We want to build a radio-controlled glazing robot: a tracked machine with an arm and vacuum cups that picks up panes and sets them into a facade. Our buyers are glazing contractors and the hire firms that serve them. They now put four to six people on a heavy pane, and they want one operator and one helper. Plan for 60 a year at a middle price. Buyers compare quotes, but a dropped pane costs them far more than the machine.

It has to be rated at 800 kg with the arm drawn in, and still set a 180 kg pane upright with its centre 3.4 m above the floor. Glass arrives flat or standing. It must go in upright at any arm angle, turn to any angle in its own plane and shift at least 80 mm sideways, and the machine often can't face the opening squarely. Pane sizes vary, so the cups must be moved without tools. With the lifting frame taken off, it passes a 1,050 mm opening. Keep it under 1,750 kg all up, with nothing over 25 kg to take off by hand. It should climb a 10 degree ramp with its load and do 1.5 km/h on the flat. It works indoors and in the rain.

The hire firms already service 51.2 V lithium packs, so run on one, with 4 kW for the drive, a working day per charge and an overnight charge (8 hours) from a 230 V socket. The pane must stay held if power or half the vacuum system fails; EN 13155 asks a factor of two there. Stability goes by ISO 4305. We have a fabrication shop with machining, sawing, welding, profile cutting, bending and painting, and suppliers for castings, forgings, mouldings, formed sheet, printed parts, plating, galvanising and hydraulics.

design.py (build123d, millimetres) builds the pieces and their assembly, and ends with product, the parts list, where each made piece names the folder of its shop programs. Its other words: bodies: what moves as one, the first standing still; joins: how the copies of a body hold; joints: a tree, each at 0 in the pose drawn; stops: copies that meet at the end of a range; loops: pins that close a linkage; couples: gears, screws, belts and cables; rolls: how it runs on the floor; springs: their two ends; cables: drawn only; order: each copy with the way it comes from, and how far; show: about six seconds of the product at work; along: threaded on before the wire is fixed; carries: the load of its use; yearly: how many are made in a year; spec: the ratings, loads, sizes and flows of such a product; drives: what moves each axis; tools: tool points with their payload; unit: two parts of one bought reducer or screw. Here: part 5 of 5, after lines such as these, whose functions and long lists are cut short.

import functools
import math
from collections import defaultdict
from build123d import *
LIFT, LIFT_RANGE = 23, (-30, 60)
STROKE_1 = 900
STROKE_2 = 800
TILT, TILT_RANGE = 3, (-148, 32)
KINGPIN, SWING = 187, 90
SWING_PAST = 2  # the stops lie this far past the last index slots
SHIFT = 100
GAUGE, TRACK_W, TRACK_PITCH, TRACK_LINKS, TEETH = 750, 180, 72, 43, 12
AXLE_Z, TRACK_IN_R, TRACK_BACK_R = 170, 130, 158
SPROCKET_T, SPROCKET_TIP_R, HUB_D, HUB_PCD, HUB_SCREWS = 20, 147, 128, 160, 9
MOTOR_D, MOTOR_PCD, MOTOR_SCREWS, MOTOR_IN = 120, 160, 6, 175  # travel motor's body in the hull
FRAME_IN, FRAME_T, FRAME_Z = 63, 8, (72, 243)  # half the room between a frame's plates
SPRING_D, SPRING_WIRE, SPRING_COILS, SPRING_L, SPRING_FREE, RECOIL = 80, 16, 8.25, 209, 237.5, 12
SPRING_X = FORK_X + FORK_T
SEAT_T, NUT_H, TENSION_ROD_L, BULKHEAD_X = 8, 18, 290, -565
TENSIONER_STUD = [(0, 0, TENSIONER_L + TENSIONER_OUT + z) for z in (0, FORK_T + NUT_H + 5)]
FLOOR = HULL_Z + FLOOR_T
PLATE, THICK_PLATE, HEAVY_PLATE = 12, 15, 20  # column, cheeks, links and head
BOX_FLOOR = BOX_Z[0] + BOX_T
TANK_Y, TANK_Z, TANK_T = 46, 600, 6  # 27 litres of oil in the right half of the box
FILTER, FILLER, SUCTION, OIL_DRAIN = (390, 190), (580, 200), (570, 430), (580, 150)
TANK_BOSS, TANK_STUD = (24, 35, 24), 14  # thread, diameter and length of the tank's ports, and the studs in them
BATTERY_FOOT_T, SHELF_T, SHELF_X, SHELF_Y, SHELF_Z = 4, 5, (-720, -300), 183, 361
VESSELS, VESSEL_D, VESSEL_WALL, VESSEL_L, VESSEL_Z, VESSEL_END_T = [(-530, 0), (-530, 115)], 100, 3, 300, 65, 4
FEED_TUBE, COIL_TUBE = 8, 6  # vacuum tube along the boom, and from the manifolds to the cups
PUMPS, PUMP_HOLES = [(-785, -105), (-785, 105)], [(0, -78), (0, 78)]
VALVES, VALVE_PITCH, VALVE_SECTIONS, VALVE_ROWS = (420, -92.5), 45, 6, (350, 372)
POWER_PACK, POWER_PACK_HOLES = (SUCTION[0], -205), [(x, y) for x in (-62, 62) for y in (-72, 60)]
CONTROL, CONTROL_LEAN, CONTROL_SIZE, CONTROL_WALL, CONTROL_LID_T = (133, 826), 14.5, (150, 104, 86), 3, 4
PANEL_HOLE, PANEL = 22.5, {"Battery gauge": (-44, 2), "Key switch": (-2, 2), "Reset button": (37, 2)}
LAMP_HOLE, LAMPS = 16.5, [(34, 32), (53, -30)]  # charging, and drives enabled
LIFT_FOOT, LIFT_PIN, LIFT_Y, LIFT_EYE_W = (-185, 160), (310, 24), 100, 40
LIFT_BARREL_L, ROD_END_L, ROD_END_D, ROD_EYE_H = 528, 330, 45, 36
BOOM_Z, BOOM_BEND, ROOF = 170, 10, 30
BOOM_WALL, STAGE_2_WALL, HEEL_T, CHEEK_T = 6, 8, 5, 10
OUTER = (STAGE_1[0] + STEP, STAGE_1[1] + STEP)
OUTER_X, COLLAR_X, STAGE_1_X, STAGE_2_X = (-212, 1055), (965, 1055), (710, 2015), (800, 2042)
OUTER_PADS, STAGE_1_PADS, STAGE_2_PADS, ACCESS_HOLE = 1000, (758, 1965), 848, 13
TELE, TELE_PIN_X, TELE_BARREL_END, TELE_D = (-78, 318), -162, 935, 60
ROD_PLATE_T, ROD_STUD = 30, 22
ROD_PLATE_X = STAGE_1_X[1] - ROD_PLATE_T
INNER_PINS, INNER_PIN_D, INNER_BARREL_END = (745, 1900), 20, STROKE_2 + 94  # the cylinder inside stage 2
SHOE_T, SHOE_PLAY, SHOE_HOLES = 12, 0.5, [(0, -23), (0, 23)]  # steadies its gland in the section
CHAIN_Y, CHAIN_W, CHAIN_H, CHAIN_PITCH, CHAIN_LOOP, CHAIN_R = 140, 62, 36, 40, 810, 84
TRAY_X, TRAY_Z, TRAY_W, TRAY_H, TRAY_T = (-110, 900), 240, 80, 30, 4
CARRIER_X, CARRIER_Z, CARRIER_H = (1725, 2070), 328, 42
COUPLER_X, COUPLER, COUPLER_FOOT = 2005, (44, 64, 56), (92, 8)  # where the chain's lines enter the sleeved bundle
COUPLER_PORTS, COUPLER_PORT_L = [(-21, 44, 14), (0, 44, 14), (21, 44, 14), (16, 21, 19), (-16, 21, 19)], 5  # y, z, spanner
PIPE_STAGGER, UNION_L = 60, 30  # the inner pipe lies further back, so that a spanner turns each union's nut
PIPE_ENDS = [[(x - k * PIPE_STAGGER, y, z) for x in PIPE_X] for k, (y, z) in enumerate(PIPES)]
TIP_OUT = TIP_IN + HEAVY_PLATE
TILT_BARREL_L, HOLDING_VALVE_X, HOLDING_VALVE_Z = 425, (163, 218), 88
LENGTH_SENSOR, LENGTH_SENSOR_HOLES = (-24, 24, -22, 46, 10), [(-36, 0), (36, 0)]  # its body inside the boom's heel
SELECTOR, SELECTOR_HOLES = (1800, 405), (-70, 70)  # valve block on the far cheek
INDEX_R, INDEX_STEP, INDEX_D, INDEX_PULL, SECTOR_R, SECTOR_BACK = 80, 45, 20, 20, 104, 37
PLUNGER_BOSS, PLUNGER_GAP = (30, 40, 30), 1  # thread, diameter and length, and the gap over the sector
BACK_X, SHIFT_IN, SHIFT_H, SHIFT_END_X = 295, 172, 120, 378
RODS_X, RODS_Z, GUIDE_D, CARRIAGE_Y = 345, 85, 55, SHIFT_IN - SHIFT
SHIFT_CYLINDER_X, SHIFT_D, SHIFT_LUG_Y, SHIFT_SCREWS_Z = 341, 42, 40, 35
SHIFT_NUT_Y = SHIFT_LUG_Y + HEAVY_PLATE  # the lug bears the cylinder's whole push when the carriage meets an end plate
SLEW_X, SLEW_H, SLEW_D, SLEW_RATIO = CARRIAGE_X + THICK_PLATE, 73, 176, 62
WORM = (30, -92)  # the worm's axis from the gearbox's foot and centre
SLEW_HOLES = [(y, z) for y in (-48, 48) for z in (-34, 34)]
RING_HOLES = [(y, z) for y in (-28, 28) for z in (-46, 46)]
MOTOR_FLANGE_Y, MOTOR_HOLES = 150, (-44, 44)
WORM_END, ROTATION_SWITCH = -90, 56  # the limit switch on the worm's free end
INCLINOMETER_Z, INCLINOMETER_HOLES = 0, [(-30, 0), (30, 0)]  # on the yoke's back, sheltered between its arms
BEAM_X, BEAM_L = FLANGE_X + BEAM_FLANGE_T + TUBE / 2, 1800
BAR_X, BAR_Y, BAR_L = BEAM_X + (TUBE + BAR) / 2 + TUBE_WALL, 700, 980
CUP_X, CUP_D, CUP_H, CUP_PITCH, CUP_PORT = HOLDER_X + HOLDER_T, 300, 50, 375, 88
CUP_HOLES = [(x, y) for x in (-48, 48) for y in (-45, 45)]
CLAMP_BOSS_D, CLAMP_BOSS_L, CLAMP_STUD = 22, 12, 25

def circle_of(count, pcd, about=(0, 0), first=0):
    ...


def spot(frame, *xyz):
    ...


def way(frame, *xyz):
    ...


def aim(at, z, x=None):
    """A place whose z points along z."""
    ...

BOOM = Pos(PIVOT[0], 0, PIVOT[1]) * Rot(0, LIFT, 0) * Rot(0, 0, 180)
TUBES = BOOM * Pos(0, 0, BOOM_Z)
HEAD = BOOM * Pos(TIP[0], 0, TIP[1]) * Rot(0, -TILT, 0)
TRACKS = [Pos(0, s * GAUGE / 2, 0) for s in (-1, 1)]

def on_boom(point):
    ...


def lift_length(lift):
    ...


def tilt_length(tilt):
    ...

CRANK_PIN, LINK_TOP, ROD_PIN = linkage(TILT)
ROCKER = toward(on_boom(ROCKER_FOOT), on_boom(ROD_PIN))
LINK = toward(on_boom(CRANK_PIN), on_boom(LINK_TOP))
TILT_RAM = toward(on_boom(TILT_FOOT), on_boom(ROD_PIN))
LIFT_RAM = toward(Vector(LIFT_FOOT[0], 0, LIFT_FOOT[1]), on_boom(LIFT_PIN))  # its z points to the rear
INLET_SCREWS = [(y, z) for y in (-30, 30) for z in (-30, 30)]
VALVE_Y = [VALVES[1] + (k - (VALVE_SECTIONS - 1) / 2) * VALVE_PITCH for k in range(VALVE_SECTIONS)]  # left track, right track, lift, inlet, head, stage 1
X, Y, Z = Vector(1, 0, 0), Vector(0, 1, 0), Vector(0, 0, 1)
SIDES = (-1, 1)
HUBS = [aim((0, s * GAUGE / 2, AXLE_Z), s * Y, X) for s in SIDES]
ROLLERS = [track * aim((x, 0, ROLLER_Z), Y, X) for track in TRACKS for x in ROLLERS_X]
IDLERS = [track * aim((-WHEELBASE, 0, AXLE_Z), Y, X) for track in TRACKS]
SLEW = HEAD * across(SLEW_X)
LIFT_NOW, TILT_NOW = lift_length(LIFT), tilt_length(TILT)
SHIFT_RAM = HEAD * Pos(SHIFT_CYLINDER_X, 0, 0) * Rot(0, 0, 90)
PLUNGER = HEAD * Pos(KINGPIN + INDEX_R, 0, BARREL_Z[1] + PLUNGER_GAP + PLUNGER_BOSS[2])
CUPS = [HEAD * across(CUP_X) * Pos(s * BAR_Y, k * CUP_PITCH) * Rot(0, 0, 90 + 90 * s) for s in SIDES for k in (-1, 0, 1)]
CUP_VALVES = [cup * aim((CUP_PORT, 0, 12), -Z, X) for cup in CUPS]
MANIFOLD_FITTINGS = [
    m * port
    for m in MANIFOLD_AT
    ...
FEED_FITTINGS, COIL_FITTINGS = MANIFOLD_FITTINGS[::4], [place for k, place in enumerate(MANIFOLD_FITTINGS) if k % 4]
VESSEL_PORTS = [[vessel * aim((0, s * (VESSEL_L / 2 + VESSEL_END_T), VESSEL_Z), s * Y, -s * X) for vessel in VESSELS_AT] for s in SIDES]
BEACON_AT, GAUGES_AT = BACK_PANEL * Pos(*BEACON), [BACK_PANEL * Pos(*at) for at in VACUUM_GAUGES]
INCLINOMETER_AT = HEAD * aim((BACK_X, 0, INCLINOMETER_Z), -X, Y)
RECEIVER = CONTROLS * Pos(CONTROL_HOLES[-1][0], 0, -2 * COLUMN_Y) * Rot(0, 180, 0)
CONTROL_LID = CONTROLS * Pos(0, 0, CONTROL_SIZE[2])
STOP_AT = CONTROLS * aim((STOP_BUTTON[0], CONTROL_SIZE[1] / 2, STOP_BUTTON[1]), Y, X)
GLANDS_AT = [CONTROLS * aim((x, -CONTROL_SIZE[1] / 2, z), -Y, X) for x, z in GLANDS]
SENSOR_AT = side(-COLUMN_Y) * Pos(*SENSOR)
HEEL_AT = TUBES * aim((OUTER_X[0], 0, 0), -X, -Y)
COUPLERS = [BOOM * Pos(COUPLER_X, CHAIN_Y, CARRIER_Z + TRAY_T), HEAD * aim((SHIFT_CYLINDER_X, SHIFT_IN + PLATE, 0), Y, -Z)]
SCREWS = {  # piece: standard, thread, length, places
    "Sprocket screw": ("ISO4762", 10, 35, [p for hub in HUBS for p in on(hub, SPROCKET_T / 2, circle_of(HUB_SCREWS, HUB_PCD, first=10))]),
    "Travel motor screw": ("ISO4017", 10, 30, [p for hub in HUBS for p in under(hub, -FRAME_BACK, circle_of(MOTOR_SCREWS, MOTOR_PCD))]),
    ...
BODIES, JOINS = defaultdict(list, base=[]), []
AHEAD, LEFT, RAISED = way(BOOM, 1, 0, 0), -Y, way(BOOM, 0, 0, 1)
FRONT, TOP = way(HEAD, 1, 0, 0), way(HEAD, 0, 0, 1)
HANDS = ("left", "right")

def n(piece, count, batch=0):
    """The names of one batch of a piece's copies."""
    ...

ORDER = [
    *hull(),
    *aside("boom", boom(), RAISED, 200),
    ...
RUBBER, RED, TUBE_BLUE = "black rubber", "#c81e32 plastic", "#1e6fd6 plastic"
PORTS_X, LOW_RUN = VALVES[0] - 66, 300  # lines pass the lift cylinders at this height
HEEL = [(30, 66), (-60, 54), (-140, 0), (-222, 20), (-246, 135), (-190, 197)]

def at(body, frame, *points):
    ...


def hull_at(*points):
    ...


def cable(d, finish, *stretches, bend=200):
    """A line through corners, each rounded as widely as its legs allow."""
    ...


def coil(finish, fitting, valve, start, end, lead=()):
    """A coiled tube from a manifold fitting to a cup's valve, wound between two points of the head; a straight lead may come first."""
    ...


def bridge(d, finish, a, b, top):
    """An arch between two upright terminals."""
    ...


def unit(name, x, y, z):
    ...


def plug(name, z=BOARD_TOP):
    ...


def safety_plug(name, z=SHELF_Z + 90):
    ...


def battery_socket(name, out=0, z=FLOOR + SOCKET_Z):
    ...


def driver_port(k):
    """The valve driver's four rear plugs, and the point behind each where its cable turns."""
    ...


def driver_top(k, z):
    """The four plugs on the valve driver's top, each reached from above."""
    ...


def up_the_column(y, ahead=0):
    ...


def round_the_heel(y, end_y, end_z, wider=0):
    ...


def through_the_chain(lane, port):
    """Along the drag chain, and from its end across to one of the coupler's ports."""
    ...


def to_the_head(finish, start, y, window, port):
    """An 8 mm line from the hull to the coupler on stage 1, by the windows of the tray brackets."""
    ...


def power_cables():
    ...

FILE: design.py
def control_cables():
    feed, coil_end = unit("Valve driver", -62, 25, 30), unit("Contactor", 0, 16, 52)
    gland, battery_gland, radio_gland = GLANDS_AT
    aerial_box, sensor = RECEIVER * aim((29, -20, 45), -Y, X), SENSOR_AT * aim((0, -26, 10), -Y, X)
    solenoids = (VALVES[0] - 26, VALVE_Y[-1], BOX_FLOOR + 136)
    cables = [
        cable(7, RUBBER, hull_at(plug("driver"), plug("driver", 435), (-485, feed[1], 435), (-485, *feed[1:]), feed)),
        bridge(5, RUBBER, plug("contactor"), coil_end, 455),
        cable(6, RUBBER, hull_at(unit("Motor controller", 0, 44, 62), unit("Motor controller", 0, 44, 100), *driver_top(0, SHELF_Z + 100))),
        cable(
            8, RUBBER, at("base", gland, (0, 0, -8), (0, 0, 62)),
            hull_at((0, -34, 690), (-22, -34, 560), (-90, -34, 505), (-260, 0, 505), safety_plug("stop loop", 505), safety_plug("stop loop")),
        ),
        bridge(6, RUBBER, plug("safety relay"), safety_plug("board"), 495),
        bridge(4, RUBBER, unit("Contactor", 0, -16, 52), safety_plug("contactor"), 525),
        cable(
            5, RUBBER, at("base", BEACON_AT, (0, 0, -28), (0, 0, -70), (-120, 0, -70)),
            hull_at((70, 0, 480), (*plug("alarm")[:2], 480), plug("alarm")),
        ),
        *[
            cable(3, RUBBER, at("base", entry, (0, 0, -8), (0, 0, -28)), at("base", CONTROL_LID, (x, y, -60), (x, y, CONTROL_LID_T - 24)))
            for entry, (x, y) in zip((battery_gland, gland), LAMPS)
        ],
        cable(
            5, RUBBER, at("carriage", SLEW, *[(WORM_END - 28, WORM[1] - y, WORM[0]) for y in (ROTATION_SWITCH / 2, 160)]),
            at("yoke", INCLINOMETER_AT, (-205, 250, -30), (-205, -12, 10), (-21, -12, 18)), bend=30,
        ),
        cable(
            5, RUBBER, at("yoke", INCLINOMETER_AT, (21, -12, 18), (155, -12, 14), (215, INCLINOMETER_Z + 14, 18)),
            at("yoke", COUPLERS[1], (14, COUPLER[1] / 2, 31)),
        ),
        cable(
            8, RUBBER, at("base", battery_gland, (0, 0, -8), (0, 0, 80)),
            hull_at(
                (24, -70, 708), (-4, -22, 668), (-30, -22, 560), (-90, -24, 492), (-300, -130, 492), (-700, -130, 470),
                battery_socket("key", 45, 430), battery_socket("key", 45), battery_socket("key"),
            ),
        ),
        cable(
            7, RUBBER, at("base", radio_gland, (0, 0, -8), (0, 0, 50)), hull_at((45, -70, 726), (45, 70, 726)),
            at("base", aerial_box, (22, 0, 70), (22, 0, 0)),
        ),
        *[cable(3, RUBBER, at("base", entry, (0, 0, -8), (0, 0, -28)), at("base", CONTROL_LID, (x, y, -60), (x, y, CONTROL_LID_T - 28)))
          for entry, (x, y) in zip((battery_gland, battery_gland, gland), PANEL.values())],
        *[
            cable(3, RUBBER, at("base", entry, (0, 0, -8), (0, 0, -28)), at("base", STOP_AT, (0, 0, -44), (0, 0, -28)))
            for entry in (gland, radio_gland)
        ],
        cable(
            7, RUBBER, at("base", aerial_box, (0, 0, 0), (0, 0, 70)),
            hull_at((0, 34, 700), (-22, 34, 560), (-90, 34, 450), (-230, 34, 450), *driver_port(2)[::-1]),
        ),
        cable(
            5, RUBBER, at("base", sensor, (0, 0, 0), (0, 0, 40)),
            hull_at((-50, -20, 520), (-100, -20, 440), (-230, -20, 440), *driver_port(0)[::-1]),
        ),
        cable(10, RUBBER, hull_at(
            *driver_port(3), (-275, 190, LOW_RUN + 20), (120, 190, LOW_RUN + 20), (215, 190, LOW_RUN + 20), (215, -2, 361), (320, -2, 361),
            (320, -2, 520), (*solenoids[:2], 520), solenoids,
        )),
        cable(5, RUBBER, hull_at(
            plug("dump valve"), plug("dump valve", 430), (plug("dump valve")[0], 215, 430), (plug("dump valve")[0], 215, LOW_RUN + 20),
            (235, 215, LOW_RUN + 20), (235, -48, LOW_RUN + 20), (235, -48, 361), (340, -48, 361), (340, -48, 400),
            (VALVES[0] - 50, VALVE_Y[3], 400),
        )),
        cable(2, "steel", at("base", SENSOR_AT, (-6, 48, 10)), at("boom", BOOM, (255, OUTER[0] + CHEEK_T / 2, -48))),
        cable(2, "steel", at("boom", HEEL_AT, (0, 38, HEEL_T - 36)), at("stage 2", TUBES, (STAGE_2_X[0], 0, 49))),
        cable(
            5, RUBBER, at("boom", HEEL_AT, (0, LENGTH_SENSOR[2] - 6, HEEL_T + 8), (0, -116, HEEL_T + 8)),
            at("boom", BOOM, *[(x, -6, z) for x, z in HEEL[1::-1]]), up_the_column(6, 2)[::-1],
            hull_at((-70, 16, 424), (-200, 63, 460), *driver_top(1, 460)), bend=30,
        ),
        *[
            cable(
                5, RUBBER, at("lift barrels", LIFT_RAM, (405, s * -LIFT_Y, 55.5), (330, s * -LIFT_Y, 62), (290, s * -50, 62)),
                hull_at((-130, s * 30, 432), (-230, 87 + 24 * k, 440), *driver_top(2 + k, 440)),
            )
            for k, s in enumerate(SIDES)
        ],
    ]
    for k, ((x, y), port) in enumerate(zip(PUMPS, VESSEL_PORTS[1]), 1):
        pump, valve, top, edge = plug(f"pump {k}"), plug(f"vacuum {k}"), 400 + 14 * k, SHELF_X[0] - 12 * k
        cables.append(cable(6, RUBBER, hull_at(
            pump, (*pump[:2], top), (x, pump[1] - 20 * k, top), (x, y - 45, 280), (x, y - 45, FLOOR + 88),
        )))
        cables.append(cable(
            6, RUBBER, hull_at(valve, (*valve[:2], top + 28), (edge, 130 + 12 * k, top + 28), (edge, 130 + 12 * k, LOW_RUN)),
            at("base", port, (-10, LOW_RUN - FLOOR - VESSEL_Z, 28), (-10, 36, 28)), bend=30,
        ))
    return cables


def vacuum_tubes():
    """Circuit 1 is red and circuit 2 blue as far as its manifold: pump, vessel, valve, gauge, boom, manifold and three cups each."""
    tubes = []
    for k, (finish, (x, y), inlet, valve, gauge) in enumerate(zip((RED, TUBE_BLUE), PUMPS, *VESSEL_PORTS, GAUGES_AT)):
        lane, high = 12 * k - 18, LOW_RUN - 20
        rise = high - FLOOR - VESSEL_Z
        tubes.append(cable(
            FEED_TUBE, finish, hull_at((x - 18, y + 38, FLOOR + 118), (x - 18, y + 38, high)),
            at("base", inlet, (0, rise, 52), (0, 0, 52), (0, 0, 18)),
        ))
        start = at("base", valve, (9, 36, 28), (9, rise, 28)) + hull_at((-250 - 12 * k, lane, high))
        tubes.append(to_the_head(finish, start, lane, (4, 9 * k - 4.5), k + 1))
        tubes.append(cable(
            COIL_TUBE, finish, at("base", valve, (0, 0, 60), (0, 0, 95), (0, 70, 95)),
            hull_at((-240, 12 + 10 * k, 250), (40, 12 + 10 * k, 290), (105 - 12 * k, 12 + 10 * k, 600)),
            at("base", gauge, (-60, 0, -75 - 12 * k), (0, 0, -75 - 12 * k), (0, 0, -40)),
        ))
    near, far, reach = BAR_Y - CUP_PORT, CUP_PORT - BAR_Y, BEAM_X + 60
    fittings, valves = MANIFOLD_FITTINGS, CUP_VALVES
    # Each circuit has both end cups of one crossbar and the middle cup of the other, so that its three surround the load's
    # centre. For this one coil of each colour is plugged into the other manifold, by a lead along the beam's front
    to_near, to_far = [(reach + 15, 20, -60), (reach + 15, 320, 0)], [(reach + 45, 260, 50), (reach + 30, -10, -115)]
    return tubes + [
        coil(TUBE_BLUE, fittings[7], valves[5], (reach - 10, 330, 85), (reach - 25, near - 25, CUP_PITCH - 55), to_near),
        coil(TUBE_BLUE, fittings[1], valves[4], (reach - 25, 400, -62), (reach - 10, near - 50, -62)),
        coil(TUBE_BLUE, fittings[2], valves[2], (reach + 15, 200, 60), (reach - 10, far + 60, CUP_PITCH - 70)),
        coil(RED, fittings[6], valves[3], (reach - 55, 130, -125), (reach - 10, near - 50, 45 - CUP_PITCH)),
        coil(RED, fittings[3], valves[0], (reach - 40, -170, -100), (reach - 10, far + 50, 45 - CUP_PITCH), to_far),
        coil(RED, fittings[5], valves[1], (reach, -135, 0), (reach, far + 70, 0)),
    ]


def hull_hoses():
    pump, inlet, outlet = (POWER_PACK[0], POWER_PACK[1] + 165, SUCTION[1] + 60), *[
        (VALVES[0] + x, VALVE_Y[3], BOX_FLOOR + 100) for x in (26, -26)
    ]
    hoses = [
        cable(26, RUBBER, hull_at((SUCTION[0], TANK_Y - 26, SUCTION[1]), (SUCTION[0], POWER_PACK[1] + 200, SUCTION[1]))),
        bridge(16, RUBBER, pump, inlet, 555),
        cable(18, RUBBER, hull_at(outlet, (*outlet[:2], TANK_Z + 42), (FILTER[0], FILTER[1] - 42, TANK_Z + 42))),
    ]
    for k, z in enumerate(VALVE_ROWS):
        x, lane, y = 20 - 40 * k, 18 * k, VALVE_Y
        hoses += [
            cable(14, RUBBER, hull_at((PORTS_X, y[0], z), (200, y[0], z), (x, -128, z - 70), (x, -128, AXLE_Z), (x, -MOTOR_IN - 12, AXLE_Z))),
            cable(14, RUBBER, hull_at(
                (PORTS_X, y[1], z), (205 - lane, y[1], z), (205 - lane, -70, 262 + lane), (205 - lane, 128, 262 + lane), (x, 128, 262 + lane),
                (x, 128, AXLE_Z), (x, MOTOR_IN + 12, AXLE_Z),
            ), bend=45),
            cable(
                12, RUBBER, hull_at((PORTS_X, y[2], z), (140, y[2], z), (0, -LIFT_Y, z - 22)),
                at("lift barrels", LIFT_RAM, (175 + 24 * k, LIFT_Y, 95), (175 + 24 * k, LIFT_Y, 54)),
            ),
            cable(12, RUBBER, at("lift barrels", LIFT_RAM, *[(175 + 24 * k, s * (LIFT_Y - 16), 43) for s in SIDES])),
        ]
    return hoses

def boom_hoses():
    hoses, block_y, behind = [], -TIP_OUT - 20, BACK_X - 7
    for k, (z, ((rear, y, pipe_z), (front, _, _))) in enumerate(zip(VALVE_ROWS, PIPE_ENDS)):
        near, far, x = 16 * k - 32, 18 + 12 * k, 70 + 22 * k
        hoses += [
            cable(
                14, RUBBER, hull_at((PORTS_X, VALVE_Y[4], z), (x, near, z)), up_the_column(near, -6), round_the_heel(-near, y, pipe_z),
                at("boom", BOOM, (rear - UNION_L, y, pipe_z)),
            ),
            cable(10, RUBBER, at("boom", BOOM, (front + UNION_L, y, pipe_z), (1035, y, pipe_z)), through_the_chain(20 - 12 * k, 3 + k)),
            cable(
                10, RUBBER, hull_at((PORTS_X, VALVE_Y[5], z), (x, far, z)), up_the_column(far, -6),
                at(
                    "boom", BOOM, *[(x, -far, z) for x, z in HEEL[:2]], (-200, -far, 54), (-300 + 30 * k, -far, 170),
                    (-335 + 45 * k, TELE[0], 356 - 30 * k), (-200, TELE[0] - 6 + 12 * k, 358), (-125, TELE[0] - 6 + 12 * k, 358),
                ),
            ),
            cable(
                8, RUBBER, at("stage 2", BOOM, (1760 + 80 * k, block_y, SELECTOR[1] + 28), (1760 + 80 * k, block_y, 570)),
                at(
                    "tilt barrel", TILT_RAM, (HOLDING_VALVE_X[k] - 12 + 24 * k, 0, HOLDING_VALVE_Z + 75),
                    (HOLDING_VALVE_X[k] - 12 + 24 * k, 0, HOLDING_VALVE_Z + 30),
                ),
            ),
            cable(8, RUBBER, at(
                "stage 2", BOOM, (SELECTOR[0] + 75 - 20 * k, block_y, SELECTOR[1] - 28), (SELECTOR[0] + 75 - 20 * k, block_y + 12, 349),
                (SELECTOR[0] + 75 - 20 * k, -44, 346), (SELECTOR[0] + 95 - 20 * k, 10 * k - 28, 304), (2110, 10 * k - 28, 304),
                (2110, 10 * k - 5, BOOM_Z + 16), (INNER_PINS[1] + 34, 10 * k - 5, BOOM_Z + 16),
            ), bend=28),
            cable(  # the arch to the slew motor has slack for the whole side shift
                8, RUBBER, at("yoke", COUPLERS[1], (0, -COUPLER[1] / 2, 42 - 22 * k), (0, -76, 42 - 22 * k), (-130 - 22 * k, -76, 42 - 22 * k)),
                at("carriage", SLEW, *[(MOTOR_FLANGE_Y + 208 + 22 * k, high, WORM[0]) for high in (130 + 22 * k, WORM[1] + 26)]),
            ),
            cable(
                8, RUBBER, at("yoke", COUPLERS[1], (0, COUPLER[1] / 2, 20 + 22 * k), (0, SHIFT_CYLINDER_X - behind, 20 + 22 * k)),
                at("yoke", HEAD, (behind, 150, 30 + 12 * k), (behind, -314 + 24 * k, 30 + 12 * k), (behind, -314 + 24 * k, 90)),
                at("yoke", SHIFT_RAM, (-314 + 24 * k, 0, 90), (-314 + 24 * k, 0, 40)), bend=30,
            ),
        ]
    selector = (SELECTOR[0] + 85, block_y)
    # Sleeved bundles: the oil lines and the cable end in the selector block, and the two vacuum tubes pass it by
    return hoses + [
        cable(
            26, RUBBER, at("stage 1", BOOM, (COUPLER_X, CHAIN_Y, CARRIER_Z + TRAY_T + COUPLER[2]), (COUPLER_X + 30, CHAIN_Y, 545)),
            at("stage 2", BOOM, (1900, 10, 665), (1700, -110, 590), (1620, -110, SELECTOR[1]), (SELECTOR[0] - 85, block_y, SELECTOR[1])),
        ),
        cable(
            24, RUBBER, at("stage 2", BOOM, (*selector, SELECTOR[1] + 14), (2010, -128, 419), (2210, -128, 419)),
            at("bracket", HEAD, (135, 50, 300)),
            at(
                "yoke", HEAD, (250, 115, 465), (360, 175, 340), (SHIFT_CYLINDER_X, SHIFT_IN + PLATE + 33, 130),
                (SHIFT_CYLINDER_X, SHIFT_IN + PLATE + 33, COUPLER[0] / 2 + COUPLER_PORT_L),
            ),
        ),
        cable(
            24, RUBBER, at("stage 2", BOOM, (*selector, SELECTOR[1] - 14), (2010, -128, 391), (2260, -128, 391)),
            at("bracket", HEAD, (125, 130, 230), (152, 130, 50)), at("yoke", HEAD, (85, 130, -170), (235, 110, -335), (440, 110, -275)),
            at("cup frame", HEAD, (BEAM_X + 42, 135, -70)),
        ),
        *[
            cable(FEED_TUBE, finish, at("cup frame", HEAD, (BEAM_X + 42, 135, -70), (BEAM_X + 42, 135 + 10 * s, 2 * s)), at("cup frame", fitting, (0, 0, 18)))
            for s, finish, fitting in zip((1, -1), (TUBE_BLUE, RED), FEED_FITTINGS)
        ],
    ]


# - 230 V, 6 A: mains inlet, RCBO and a three-core cable to the charger; a second earth core leads from the inlet to a stud on the frame.
#   The charger's 58 V, 20 A lead goes to the battery's socket.
# - 51.2 V, 150 A: battery plus, main fuse, contactor, motor controller and back to battery minus, in 35 mm2; three 25 mm2 phases
#   reach the 4 kW pump motor (90 A, 150 A at peak). The converter is fed behind the main fuse, through its own of 15 A.
# - 24 V, 20 A: converter to the relay board. One fuse feeds the valve driver and the safety relay, one each vacuum circuit
#   (pump 2.5 A, valve and switch), and one the beacon with its sounder.
# - Each vacuum switch has two outputs. One runs the pump between -0.82 and -0.87 bar. The other reports a grip beyond -0.8 bar
#   to the valve driver, which raises and extends under load only with both, and holds a relay on the board: a leak, a dead pump
#   or a blown fuse drops it and sets off the beacon, unless that circuit is being released. Each circuit has a gauge.
# - The valve driver works the valve bank's ten solenoids by one loom, and the selector block by the cable along the boom. It reads
#   the radio receiver, the boom's angle and length from the two draw wires, the load from the lift cylinders' transducers and,
#   by the boom's cable, the head's inclinometer and the rotation's limit switch. It commands the motor controller over CAN.
#   All brakes and holding valves are hydraulic.
# - The key switch wakes the battery, whose management feeds the gauge and the charging lamp by the same cable.
# - The stop button's two contacts, each in series with a stop relay of the receiver, are the safety relay's two channels. Its output
#   holds the contactor in and the dump valve shut, lights the second lamp and is read by the valve driver. Once dropped it stays
#   off until the reset button is pressed and let go, and only if the contactor's mirror contact shows that it has opened.
#   The vacuum pumps and the beacon stay live, and the cups keep their grip without current.
CABLES = [
    *power_cables(),
    *control_cables(),
    to_the_head(RUBBER, hull_at(*driver_port(1), (-220, 6, 400)), 6, (-4, 0), 0),
    *vacuum_tubes(),
    *hull_hoses(),
    *boom_hoses(),
]

# ================================================================ the product
BLUE, LIGHT_BLUE, BLACK, ZINC = "#1238b0 paint", "#1459c6 paint", "#1c1d21 paint", "zinc steel"
DARK_SCREWS = ("Cap screw", "Cover screw", "Idler screw", "Outer roller screw", "Cup screw", "Beam screw", "Beam stop screw")
# 42CrMo4 bar comes quenched and tempered to a yield of 750 MPa. Screws that carry load are class 10.9; screws without
# a lock nut are set in threadlocker, which also seals the return filter's. The wear pads are greased, and faced to suit each boom
S355, S235, PIN_STEEL, C45 = "structural steel S355", "mild steel S235", "alloy steel 42CrMo4", "steel C45"


def made(material, finish, *names):
    return {name: {"folder": name.lower().replace(" ", "_"), "material": material, "finish": finish} for name in names}


def bought(name, finish, material, grams=None, *threads, **more):
    return {
        "bought": name, "finish": finish, "material": material, **({"grams": grams} if grams else {}),
        **({"threads": list(threads)} if threads else {}), **more,
    }


def thread(male, d, start, end, pitch=None):
    return {"male": male, "d": d, "pitch": pitch or {5: 0.8, 6: 1, 8: 1.25, 10: 1.5, 12: 1.75, 16: 2, 24: 3}[d], "from": start, "to": end}


def tapped(d, points, z0, z1):
    return [thread(False, d, (x, y, z0), (x, y, z1)) for x, y in points]


def stem(d, length, pitch=None):
    return thread(True, d, (0, 0, 0), (0, 0, -length), pitch)


TRAVEL_DRIVE = "hydraulic travel motor with planetary gearbox and spring-applied brake, 260 cm3, 800 N m"
LIFT_CYLINDER = "hydraulic cylinder 63/40 x 435, 250 bar, with counterbalance valve and pressure transducer"
TELE_CYLINDER = "hydraulic cylinder 50/30 x 900, 280 bar, with holding valve"
INNER_CYLINDER = "hydraulic cylinder 50/30 x 800, 280 bar, with holding valve"
TILT_CYLINDER = "hydraulic cylinder 65/28 x 335, 280 bar"
SHIFT_CYLINDER = "hydraulic cylinder 32/20 x 200, 210 bar, with holding valve"
SLEW_GEARBOX = "enclosed worm slewing gearbox 62:1, self-locking, with ball race, lip seals and geared limit switch 24 V"
SLEW_MOTOR = "hydraulic orbital motor 32 cm3, 40 N m, with holding valve"
DRAG_CHAIN = "drag chain 52 x 26, R84, with end brackets"
INDEX_PLUNGER = "spring index plunger with hardened 20 mm pin, M30 x 2"
BUSH = "self-lubricating bronze bush ISO 4379"

PIECES = {
    **made(
        S355, BLUE, "Hull floor", "Hull side", "Hull front", "Towing eye", "Column side", "Column front", "Column back", "Hull rib", "Deck",
        "Pivot boss", "Lift boss", "Upper sleeve", "Lower sleeve", "Outer half", "Collar half", "Boom cheek", "Cylinder lug", "Lug block",
        "Cylinder saddle", "Tray bracket", "Clamp post", "Canister hanger", "Heel plate", "Boom doubler",
    ),
    **made(
        S235, BLUE, "Rear box", "Box front", "Box back", "Tank wall", "Tank top", "Tank boss", "Left track cover", "Right track cover", "Hatch",
        "Tray",
    ),
    **made(S235, LIGHT_BLUE, "Lid"),
    **made("ABS", LIGHT_BLUE, "Hood"),
    **made(
        S355, BLACK, "Frame inner", "Frame outer", "Frame top", "Frame bulkhead", "Track skid", "Fork rail", "Frame mount", "Fork arm",
        "Fork bridge", "Idler hub", "Idler disc", "Rod end", "Rod eye", "Stage 1 half", "Stage 2 half", "Rod plate", "Tip wall", "Tip cheek",
        "Rocker boss", "Tilt boss", "Crank boss", "Rocker", "Link", "Bracket side", "Bracket web", "Kingpin boss", "Index sector",
        "Lower yoke arm", "Upper yoke arm", "Plunger boss", "Shift back", "Shift end", "Carriage plate", "Guide tube", "Carriage lug",
        "Beam flange", "Beam", "Crossbar", "Beam sleeve", "Cup sleeve", "Clamp boss", "Cup packer", "Cup plate",
    ),
    **made(S235, BLACK, "Chain carrier", "Vessel tube", "Vessel end", "Vessel boss"),
    **made("wear steel 450 HB", BLACK, "Sprocket"),
    **made(C45, BLACK, "Roller"),
    **made(S235, "#aab4ba zinc steel", "Small ballast", "Large ballast"),
    **made(S235, ZINC, "Shelf", "Pipe", "Roller tube", "Idler tube"),
    **made(C45, ZINC, "Ballast pin", "Roller axle", "Idler axle", "Axle spacer", "Spring seat", "Big cap", "Pin cap"),
    **made(
        PIN_STEEL, ZINC, "Boom pin", "Lift pin", "Telescope pin", "Tip pin", "Rocker foot pin", "Rocker pin", "Crank pin", "Kingpin",
        "Inner rod pin", "Inner foot pin",
    ),
    **made(PIN_STEEL, "chrome", "Shift rod"),
    **made("spring steel", BLACK, "Track spring"),
    **made(
        "acetal (POM)", "black plastic", "Front pad", "Wide front pad", "Side front pad", "Rear pad", "Wide rear pad", "Side rear pad",
        "Barrel shoe",
    ),
    **made("brass C360", "brass", "Pad insert"),
    **made("stainless steel 304", "stainless steel", "Sleeve shim"),
    **made("PA12", "black plastic", "Control box", "Control lid"),
    **made("aluminium 6061-T6", "aluminium", "Manifold"),
    **made("FR4", "green plastic", "Relay board"),
    **{
        name: {"bought": f"{standard} M{d}x{length}", "finish": "blackened steel" if name in DARK_SCREWS else ZINC}
        for name, (standard, d, length, _) in SCREWS.items()
    },
    "Lid screw": {"bought": "TAPPING 3.5x13"},
    "Tension rod": {"bought": f"ROD M20x{TENSION_ROD_L}"},
    "Tension nut": {"bought": "ISO4032 M20"},
    "Telescope nut": {"bought": "ISO7040 M16"},
    "Shift nut": {"bought": "ISO7040 M12"},
    "Beam stop nut": {"bought": "ISO7040 M8"},
    "Power nut": {"bought": "ISO7040 M8"},
    "Coupler nut": {"bought": "ISO4032 M8"},
    "Earth nut": {"bought": "ISO7040 M6"},
    "Knob nut": bought("weld nut DIN 929, M8", BLUE, "steel", None, thread(False, 8, (0, 0, 0), (0, 0, 6.5))),
    "Earth stud": bought("earthing weld stud M6, left bare", "steel", "steel", None, thread(True, 6, (0, 0, 3), (0, 0, 12))),
    "Gland": {"bought": "GLAND M16", "finish": "black plastic"},
    "Bearing outer ring": {"bought": "BEARING 6205"},
    "Bearing inner ring": {"bought": "BEARING 6205"},
    "Wheel seal": bought("radial shaft seal DIN 3760 AS, 32 x 52 x 7", "black rubber", "rubber NBR", 16),
    "Track tensioner": bought(
        "grease track tensioner 36 x 45 with filling valve, 300 bar", BLACK, "steel", 1900, thread(False, 20, (0, 0, 0), (0, 0, 30), 2.5),
        thread(True, 20, *TENSIONER_STUD, 2.5),
    ),
    "Grease nipple": bought("grease nipple DIN 71412 A, M6", ZINC, "steel", 3, stem(6, 5)),
    "Hood rivet": bought("push rivet for a 5 mm hole", "black plastic", "PA6"),
    "Roller washer": bought("large washer ISO 7093, 10.5 x 30 x 2.5", ZINC, "steel"),
    "Hood washer": bought("rubber washer 5.3 x 11 x 1.5", "black rubber", "rubber EPDM"),
    "Ballast washer": bought("washer 31 x 56 x 4", ZINC, "steel"),
    "R-clip": bought("R-clip DIN 11024, 4 mm", ZINC, "spring steel", flexible=True),
    "Board spacer": bought("spacer 3.2 x 6 x 8", "white plastic", "PA6"),
    **{name: bought(f"{BUSH}, 40 x 46 x 40", "bronze", "phosphor bronze") for name in ("Boom bush", "Guide bush")},
    "Lift washer": bought("bronze thrust washer 40 x 60 x 6", "bronze", "phosphor bronze"),
    "Rocker washer": bought("bronze thrust washer 30 x 45 x 7", "bronze", "phosphor bronze"),
    "Link bush": bought("wrapped bronze bush ISO 3547 with PTFE lining, 25 x 28 x 12", "bronze", "phosphor bronze"),
    "Tilt bush": bought("wrapped bronze bush ISO 3547 with PTFE lining, 30 x 34 x 30", "bronze", "phosphor bronze"),
    "Rocker bush": bought(f"{BUSH}, 30 x 36 x 30", "bronze", "phosphor bronze"),
    "Kingpin bush": bought(f"flanged {BUSH}, 30 x 36 x 33", "bronze", "phosphor bronze"),
    "Track": bought("rubber track 180 x 72 x 43, steel corded", "black rubber", "rubber NR", 27000),
    "Travel motor": bought(TRAVEL_DRIVE, BLACK, "cast iron", 12000, *tapped(10, circle_of(MOTOR_SCREWS, MOTOR_PCD), -FRAME_IN, -46)),
    "Travel hub": bought(TRAVEL_DRIVE, BLACK, "cast iron", 7000, *tapped(10, circle_of(HUB_SCREWS, HUB_PCD, first=10), -SPROCKET_T / 2, -28)),
    "Star knob": bought("star knob 58 with M8 stud", "black plastic", "PA6", 45, stem(8, 16)),
    "Battery": bought("lithium iron phosphate battery 51.2 V 105 Ah with BMS protection and thermistors", "dark grey paint", "steel", 45000),
    "Charger": bought("battery charger 230 V to 58 V 20 A, IP66", "aluminium", "aluminium", 3200),
    "Motor controller": bought("motor controller 48 V 200 A", "black plastic", "aluminium", 1600),
    "Contactor": bought("contactor 200 A with mirror contact, coil 24 V", "black plastic", "PA6", 430),
    "Main fuse": bought("fuse 150 A 80 V in its holder", "black plastic", "PA6", 120),
    "Converter fuse": bought("fuse 15 A 80 V in its holder", "black plastic", "PA6", 120),
    "Converter": bought("DC converter 48 V to 24 V 20 A", "aluminium", "aluminium", 700),
    "Valve driver": bought(
        "valve driver and load limiter 24 V with inclinometer, 16 outputs of 2 A, CAN", "dark grey plastic", "aluminium", 700,
    ),
    "Safety relay": bought("two-channel safety relay 24 V, force-guided contacts 6 A, monitored manual reset", "yellow plastic", "PA6", 220),
    "Vacuum pump": bought("piston vacuum pump 24 V 60 W, 35 L/min, to -0.9 bar, with check valve", "dark grey paint", "aluminium", 2200),
    "Vacuum valve": bought(
        "release solenoid valve 24 V, gripping without current, with filter, two-point vacuum switch and push-in ports of 8 and 6 mm",
        "black plastic", "aluminium", 220, stem(10, 7, 1),
    ),
    "Push fitting": bought(f"push-in fitting {FEED_TUBE} mm, M10 x 1", "nickel", "brass", 15, stem(10, 7, 1)),
    "Coil fitting": bought(f"push-in fitting {COIL_TUBE} mm, M10 x 1", "nickel", "brass", 12, stem(10, 7, 1)),
    "Vacuum gauge": bought("vacuum gauge 50 mm, 0 to -1 bar, with front flange and 6 mm push-in end", "stainless steel", "stainless steel 304", 130),
    "Beacon": bought("flashing beacon with sounder, 24 V 3 W, 95 dB, for a 22 mm hole", "#1c3fb0 plastic", "PC", 60, stem(22, 14, 1.5)),
    "Valve bank": bought(
        "proportional valve bank 24 V, five sections, each with its pressure limit, with relief and dump valve", BLACK, "cast iron", 15000,
    ),
    "Power pack": bought("pump motor 48 V 4 kW, 30 N m at peak, with gear pump 6 cm3, 18 L/min, 270 bar", "dark grey paint", "steel", 24000),
    "Suction strainer": bought("suction strainer with hose tail and sealing ring, M24 x 1.5", ZINC, "steel", 180, stem(24, TANK_STUD, 1.5)),
    "Return filter": bought("tank-top return filter with gasket, 10 micron", "aluminium", "aluminium", 700),
    "Filler cap": bought("filler breather cap, M24 x 1.5", "black plastic", "PA6", 60, stem(24, TANK_STUD, 1.5)),
    "Drain plug": bought("screw plug DIN 908 with sealing ring, M24 x 1.5", ZINC, "steel", 60, stem(24, TANK_STUD, 1.5)),
    "Mains inlet": bought("mains inlet IEC 60309, 230 V 16 A, with cap", "#2a55b5 plastic", "PA6", 140),
    "Mains box": bought("mains box IP65 with RCBO, 230 V 10 A, 30 mA", "light grey plastic", "PC", 380, *tapped(5, INLET_SCREWS, 0, 10)),
    "Stop button": bought("emergency stop button 22 mm, two NC contacts, 24 V", "#d01818 plastic", "PA6", 50, stem(22, 14, 1.5)),
    "Battery gauge": bought("battery gauge 24 V for a 22 mm hole", "#7fb2e6 plastic", "PC", 40, stem(22, 14, 1.5)),
    "Key switch": bought("key switch 22 mm, 24 V", "chrome", "zinc", 60, stem(22, 14, 1.5)),
    "Reset button": bought("push button 22 mm, 24 V", "chrome", "zinc", 40, stem(22, 14, 1.5)),
    "Panel nut": bought("panel nut M22 x 1.5", "black plastic", "PA6", 3, thread(False, 22, (0, 0, 0), (0, 0, 6), 1.5)),
    "Panel lamp": bought("LED pilot lamp 16 mm, 24 V", "chrome", "zinc", 15, stem(16, 12, 1)),
    "Lamp nut": bought("panel nut M16 x 1", "nickel", "brass", 3, thread(False, 16, (0, 0, 0), (0, 0, 3), 1)),
    "Gland nut": bought("gland nut M16 x 1.5", "black plastic", "PA6", 2, thread(False, 16, (0, 0, 0), (0, 0, 4), 1.5)),
    "Receiver": bought("radio receiver 24 V with stop relays and aerial, CAN, sold with its paired joystick transmitter", "black plastic", "PA6", 600),
    "Draw-wire sensor": bought("draw-wire sensor 24 V, 500 mm", "aluminium", "aluminium", 200),
    "Length sensor": bought("draw-wire sensor 24 V, 2,000 mm", "aluminium", "aluminium", 350),
    "Lift barrel": bought(LIFT_CYLINDER, BLACK, "steel", 7000),
    "Lift rod": bought(LIFT_CYLINDER, "chrome", "steel", 5300, thread(True, 24, (-ROD_END_L, 0, 0), (36 - ROD_END_L, 0, 0))),
    "Telescope barrel": bought(TELE_CYLINDER, BLACK, "steel", 10500),
    "Telescope rod": bought(TELE_CYLINDER, "chrome", "steel", 7000, thread(True, 16, (ROD_PLATE_X, 0, 0), (STAGE_1_X[1] + ROD_STUD, 0, 0))),
    "Inner barrel": bought(
        INNER_CYLINDER, BLACK, "steel", 7300, *[thread(False, 5, (INNER_BARREL_END, *at), (INNER_BARREL_END - 12, *at)) for at in SHOE_HOLES],
    ),
    "Inner rod": bought(INNER_CYLINDER, "chrome", "steel", 7000),
    "Tilt barrel": bought(TILT_CYLINDER, BLACK, "steel", 5000, *tapped(6, [(x, 0) for x in HOLDING_VALVE_X], 48, 35)),
    "Tilt rod": bought(TILT_CYLINDER, "chrome", "steel", 4300),
    "Holding valve": bought("double holding valve G1/4, 350 bar", ZINC, "steel", 900),
    "Selector block": bought(
        "solenoid selector block 24 V, four functions, G1/4, 315 bar, with relief valves: stage 2 out 175, shift 210, rotation 120 bar", BLACK,
        "aluminium", 3000,
    ),
    "Coupler": bought("bulkhead coupler block for five lines", BLACK, "aluminium", 500),
    "Shift barrel": bought(SHIFT_CYLINDER, BLACK, "steel", 1900),
    "Shift ram": bought(SHIFT_CYLINDER, "chrome", "steel", 750, thread(True, 12, (SHIFT_LUG_Y, 0, 0), (SHIFT_NUT_Y + 16, 0, 0))),
    "Slew housing": bought(
        SLEW_GEARBOX, BLACK, "ductile iron", 6500, *tapped(10, SLEW_HOLES, 0, 17),
        *[thread(False, 8, (MOTOR_FLANGE_Y, WORM[1] + d, WORM[0]), (MOTOR_FLANGE_Y - 14, WORM[1] + d, WORM[0])) for d in MOTOR_HOLES],
    ),
    "Slew ring": bought(SLEW_GEARBOX, BLACK, "steel", 3800, *tapped(12, RING_HOLES, SLEW_H, SLEW_H - 24)),
    "Slew worm": bought(SLEW_GEARBOX, "steel", "steel", 1200),
    "Rotation switch": bought(SLEW_GEARBOX, "black plastic", "PA6", 300),
    "Inclinometer": bought("two-axis inclinometer 24 V, CAN, IP67", "black plastic", "PA6", 90),
    "Slew motor": bought(SLEW_MOTOR, BLACK, "cast iron", 3000),
    "Slew motor shaft": bought(SLEW_MOTOR, "steel", "steel", 900),
    "Pipe clamp": bought("half of a twin pipe clamp DIN 3015-3, 18 mm", "black plastic", "PP"),
    "Grommet": bought("grommet 24 x 32 x 6", "black rubber", "rubber EPDM"),
    "Beam stop spacer": bought("spacer 9 x 14 x 48", ZINC, "steel"),
    "Pipe union": bought("24 degree cutting-ring union 18L", ZINC, "steel", 170),
    "Canister": bought("manual canister 84 x 300 with screw cap", "black plastic", "PP", 380),
    "Chain fixed end": bought(DRAG_CHAIN, "black plastic", "PA6-GF30", 60),
    "Chain moving run": bought(DRAG_CHAIN, "black plastic", "PA6-GF30", 950),
    "Plunger body": bought(INDEX_PLUNGER, "blackened steel", "steel", 260, stem(PLUNGER_BOSS[0], PLUNGER_BOSS[2], 2)),
    "Plunger pin": bought(INDEX_PLUNGER, "black plastic", "steel", 240),
    "Beam plug": bought("ribbed plug for 60 x 60 x 6 tube", "black plastic", "LDPE", 22),
    "Crossbar plug": bought("ribbed plug for 50 x 50 x 4 tube", "black plastic", "LDPE", 16),
    "Clamp lever": bought("adjustable clamping lever M10 x 25 with dog point", "black plastic", "zinc", 130, stem(10, CLAMP_STUD)),
    "Cup": bought(
        "vacuum cup 300 mm, rubber lip on an aluminium plate", "#17181b plastic", "aluminium", 3200, *tapped(8, CUP_HOLES, 0, 20),
        thread(False, 10, (CUP_PORT, 0, 12), (CUP_PORT, 0, 22), 1),
    ),
    "Cup valve": bought(f"mini ball valve M10 x 1 with {COIL_TUBE} mm push-in end", "nickel", "brass", 60, stem(10, 8, 1)),
}


def hinge(name, fixed, moves, at, axis, **more):
    return {"name": name, "type": "hinge", "on": fixed, "moves": moves, "at": at, "axis": axis, **more}


def slide(name, fixed, moves, at, axis, span, **more):
    return {"name": name, "type": "slide", "on": fixed, "moves": moves, "at": at, "axis": axis, "range": span, **more}


def from_pose(span, pose):
    return [end - pose for end in span]


product = {
    "name": "Tracked glazing robot, 800 kg",
    "yearly": 60,
    "pieces": PIECES,
    "bodies": dict(BODIES),
    "joins": JOINS,
    "joints": [
        *[hinge(f"{hand} track", "base", f"{hand} sprocket", hub.position, LEFT) for hand, hub in zip(HANDS, HUBS)],
        *[slide(f"{hand} recoil", "base", f"{hand} fork", idler.position, X, [0, RECOIL]) for hand, idler in zip(HANDS, IDLERS)],
        *[hinge(f"{hand} idler", f"{hand} fork", f"{hand} idler", idler.position, LEFT) for hand, idler in zip(HANDS, IDLERS)],
        *[hinge(f"roller {k + 1}", "base", f"roller {k + 1}", roller.position, LEFT) for k, roller in enumerate(ROLLERS)],
        hinge("lift", "base", "boom", BOOM.position, Y, range=from_pose(LIFT_RANGE, LIFT)),
        hinge("lift cylinder foot", "base", "lift barrels", LIFT_RAM.position, Y),
        slide(
            "lift cylinder", "lift barrels", "lift rods", spot(LIFT_RAM, LIFT_BARREL_L, 0, 0), way(LIFT_RAM, 1, 0, 0),
            from_pose(map(lift_length, LIFT_RANGE), LIFT_NOW),
        ),
        slide("telescope 1", "boom", "stage 1", spot(TUBES, OUTER_PADS, 0, 0), AHEAD, [-STROKE_1, 0]),
        slide("telescope 2", "stage 1", "stage 2", spot(TUBES, STAGE_1_PADS[1], 0, 0), AHEAD, [0, STROKE_2]),
        hinge("tilt", "stage 2", "bracket", HEAD.position, Y, range=from_pose(TILT_RANGE, TILT)),
        hinge("rocker", "stage 2", "rockers", ROCKER.position, Y),
        hinge("link", "bracket", "links", LINK.position, Y),
        hinge("tilt cylinder foot", "stage 2", "tilt barrel", TILT_RAM.position, Y),
        slide(
            "tilt cylinder", "tilt barrel", "tilt rod", spot(TILT_RAM, TILT_BARREL_L, 0, 0), way(TILT_RAM, 1, 0, 0),
            from_pose(map(tilt_length, TILT_RANGE[::-1]), TILT_NOW),
        ),
        hinge(  # set by hand while the kingpin stands upright, where the load has no moment about it
            "swing", "bracket", "yoke", spot(HEAD, KINGPIN, 0, 0), TOP, range=[-SWING - SWING_PAST, SWING + SWING_PAST],
            after={"index pin": INDEX_PULL}, holds_by=["Plunger pin-1", "Index sector-1"],
        ),
        slide("index pin", "yoke", "plunger", PLUNGER.position, TOP, [0, INDEX_PULL], holds_by="hand"),  # the plunger's own spring returns it
        slide("side shift", "yoke", "carriage", spot(HEAD, RODS_X, 0, 0), LEFT, [-SHIFT, SHIFT]),
        hinge("rotation", "carriage", "cup frame", SLEW.position, FRONT, range=[-180, 180]),
        hinge("worm", "carriage", "worm", spot(SLEW, 0, WORM[1], WORM[0]), LEFT),
    ],
    "loops": [
        {"between": ["lift rods", "boom"], "at": on_boom(LIFT_PIN), "axis": Y},
        {"between": ["links", "rockers"], "at": on_boom(LINK_TOP), "axis": Y},
        {"between": ["tilt rod", "rockers"], "at": on_boom(ROD_PIN), "axis": Y},
    ],
    "couples": [
        *[
            {"follows": f"{hand} idler", "drive": f"{hand} track", "between": [f"Idler disc-{k}", f"Sprocket-{k}"], "belt": f"Track-{k}"}
            for k, hand in enumerate(HANDS, 1)
        ],
        *[
            {"follows": f"roller {r}", "drive": f"{hand} track", "between": [f"Roller-{r}", f"Sprocket-{k}"], "belt": f"Track-{k}"}
            for k, hand in enumerate(HANDS, 1) for r in range(3 * k - 2, 3 * k + 1)
        ],
        {"follows": "worm", "drive": "rotation", "ratio": SLEW_RATIO, "between": ["Slew worm-1", "Slew ring-1"], "unit": True},
    ],
    "stops": [
        *[{"joint": "swing", "at": s * (SWING + SWING_PAST), "between": ["Shift back-1", "Index sector-1"]} for s in SIDES],
        *[{"joint": f"{hand} recoil", "at": RECOIL, "between": [f"Fork bridge-{k}", f"Spring seat-{k}"]} for k, hand in enumerate(HANDS, 1)],
    ],
    "springs": [
        {
            "copy": f"Track spring-{k}", "from": [f"{hand} fork", spot(track, SPRING_X, 0, AXLE_Z)],
            "to": ["base", spot(track, SPRING_X + SPRING_L, 0, AXLE_Z)],
        }
        for k, (hand, track) in enumerate(zip(HANDS, TRACKS), 1)
    ],
    "rolls": {"along": [-1, 0, 0], "wheels": []},  # no wheel touches the floor: sprockets, idlers and rollers run on the tracks
    # Rated and peak pressures in bar: tracks 180 and 240, lift 210 and 230, telescopes 160 and 175 out and 250 and 270 in, tilt 250
    # and 270, shift 180 and 210, rotation 100 and 120. The valve bank limits each section, and the selector block's relief valves
    # the head's weaker functions. Lift and tilt have the lever arms of the pose as drawn, 291 and 166 mm; with the boom at
    # 60 degrees and the pane upright these are 191 and 98 mm, and 800 kg would ask 90 and 210 bar.
    "drives": [
        *[
            {"joint": f"{hand} track", "by": [f"Travel motor-{k}", f"Travel hub-{k}"], "rated": 600, "peak": 800, "speed": 208, "brake": True}
            for k, hand in enumerate(HANDS, 1)
        ],
        {"joint": "lift", "by": ["Lift barrel-1", "Lift rod-1"], "rated": 38000, "peak": 41500, "speed": 3, "brake": True},
        {"joint": "telescope 1", "by": ["Telescope barrel-1", "Telescope rod-1"], "rated": 31000, "peak": 33900, "speed": 80, "brake": True},
        {"joint": "telescope 2", "by": ["Inner barrel-1", "Inner rod-1"], "rated": 31000, "peak": 33900, "speed": 80, "brake": True},
        {"joint": "tilt", "by": ["Tilt barrel-1", "Tilt rod-1"], "rated": 11200, "peak": 12100, "speed": 5, "brake": True},
        {"joint": "side shift", "by": ["Shift barrel-1", "Shift ram-1"], "rated": 8800, "peak": 10200, "speed": 15, "brake": True},
        {"joint": "rotation", "by": ["Slew motor-1", "Slew motor shaft-1"], "rated": 900, "peak": 1100, "speed": 9, "brake": True},
    ],
    "tools": [{"on": "Beam-1", "at": spot(HEAD, CUP_X + CUP_H, 0, 0), "payload_kg": 800}],
    # At -0.8 bar on a 290 mm sealing ring, the six cups hold 31.7 kN in pull, and either circuit alone 10.6 kN at the frame's centre.
    # So that one circuit keeps the load when the other fails, the limiter allows 800 kg while the head's inclinometer reads a flat pane
    # and 400 kg once it is tilted or swung. For reach it allows 800 kg with the boom in, 320 kg as drawn and 220 kg fully out.
    # It tips forward at about two to three times these loads. Unladen, with the boom in at 60 degrees, the centre of mass lies 97 mm ahead of
    # the sprockets: 1,500 N m against the tracks' 1,200, or a slope of 7.5 degrees. While the idlers bear under 15% of the weight,
    # the limiter allows creep speed only, and beyond 3 degrees of slope it stops travel and raising, wherever the boom stands.
    "carries": [{"on": n("Cup", 6), "newtons": 3200}],
    "cables": CABLES,
    "order": ORDER,
    "show": [  # the head's section serves one of stage 2, tilt, shift and rotation at a time
        {"move": {"telescope 1": -600, "lift": -35, "tilt": 9}, "seconds": 1.1},
        {"move": {"roll": TEETH * TRACK_PITCH / 2, "left track": 180, "right track": 180}, "seconds": 0.8},
        {"move": {"lift": 10, "tilt": -36, "telescope 1": -200}, "seconds": 1.1},
        {"move": {"telescope 2": 500}, "seconds": 0.6},
        {"move": {"rotation": 90}, "seconds": 0.7},
        {"move": {"side shift": 90, "index pin": INDEX_PULL}, "seconds": 0.4},
        {"move": {"swing": 45}, "seconds": 0.5},
        {"move": {"swing": 0, "side shift": 0}, "seconds": 0.5},
        {"move": {"index pin": 0, "rotation": 0}, "seconds": 0.6},
        {"move": {"telescope 1": 0, "telescope 2": 0}, "seconds": 0.4},
        {"move": {"lift": 0, "tilt": 0}, "seconds": 0.5},
    ],
    "spec": {
        "grams": 1520000, "size": [None, BEAM_L, None], "volts": 51.2, "watts": 4000,
        "flows": [
            *[
                {"of": "air", "bar": 0.8, "in": spot(valve, 9, 34, 28), "out": spot(fitting, 0, 0, 16), "bore": 4}
                for fitting, valve in zip(*VESSEL_PORTS)
            ],
            {"of": "air", "bar": 0.8, "in": spot(CUPS[0], CUP_PORT, 0, CUP_H - 18), "out": spot(CUP_VALVES[0], 0, 0, 44), "bore": 4},
        ],
    },
}
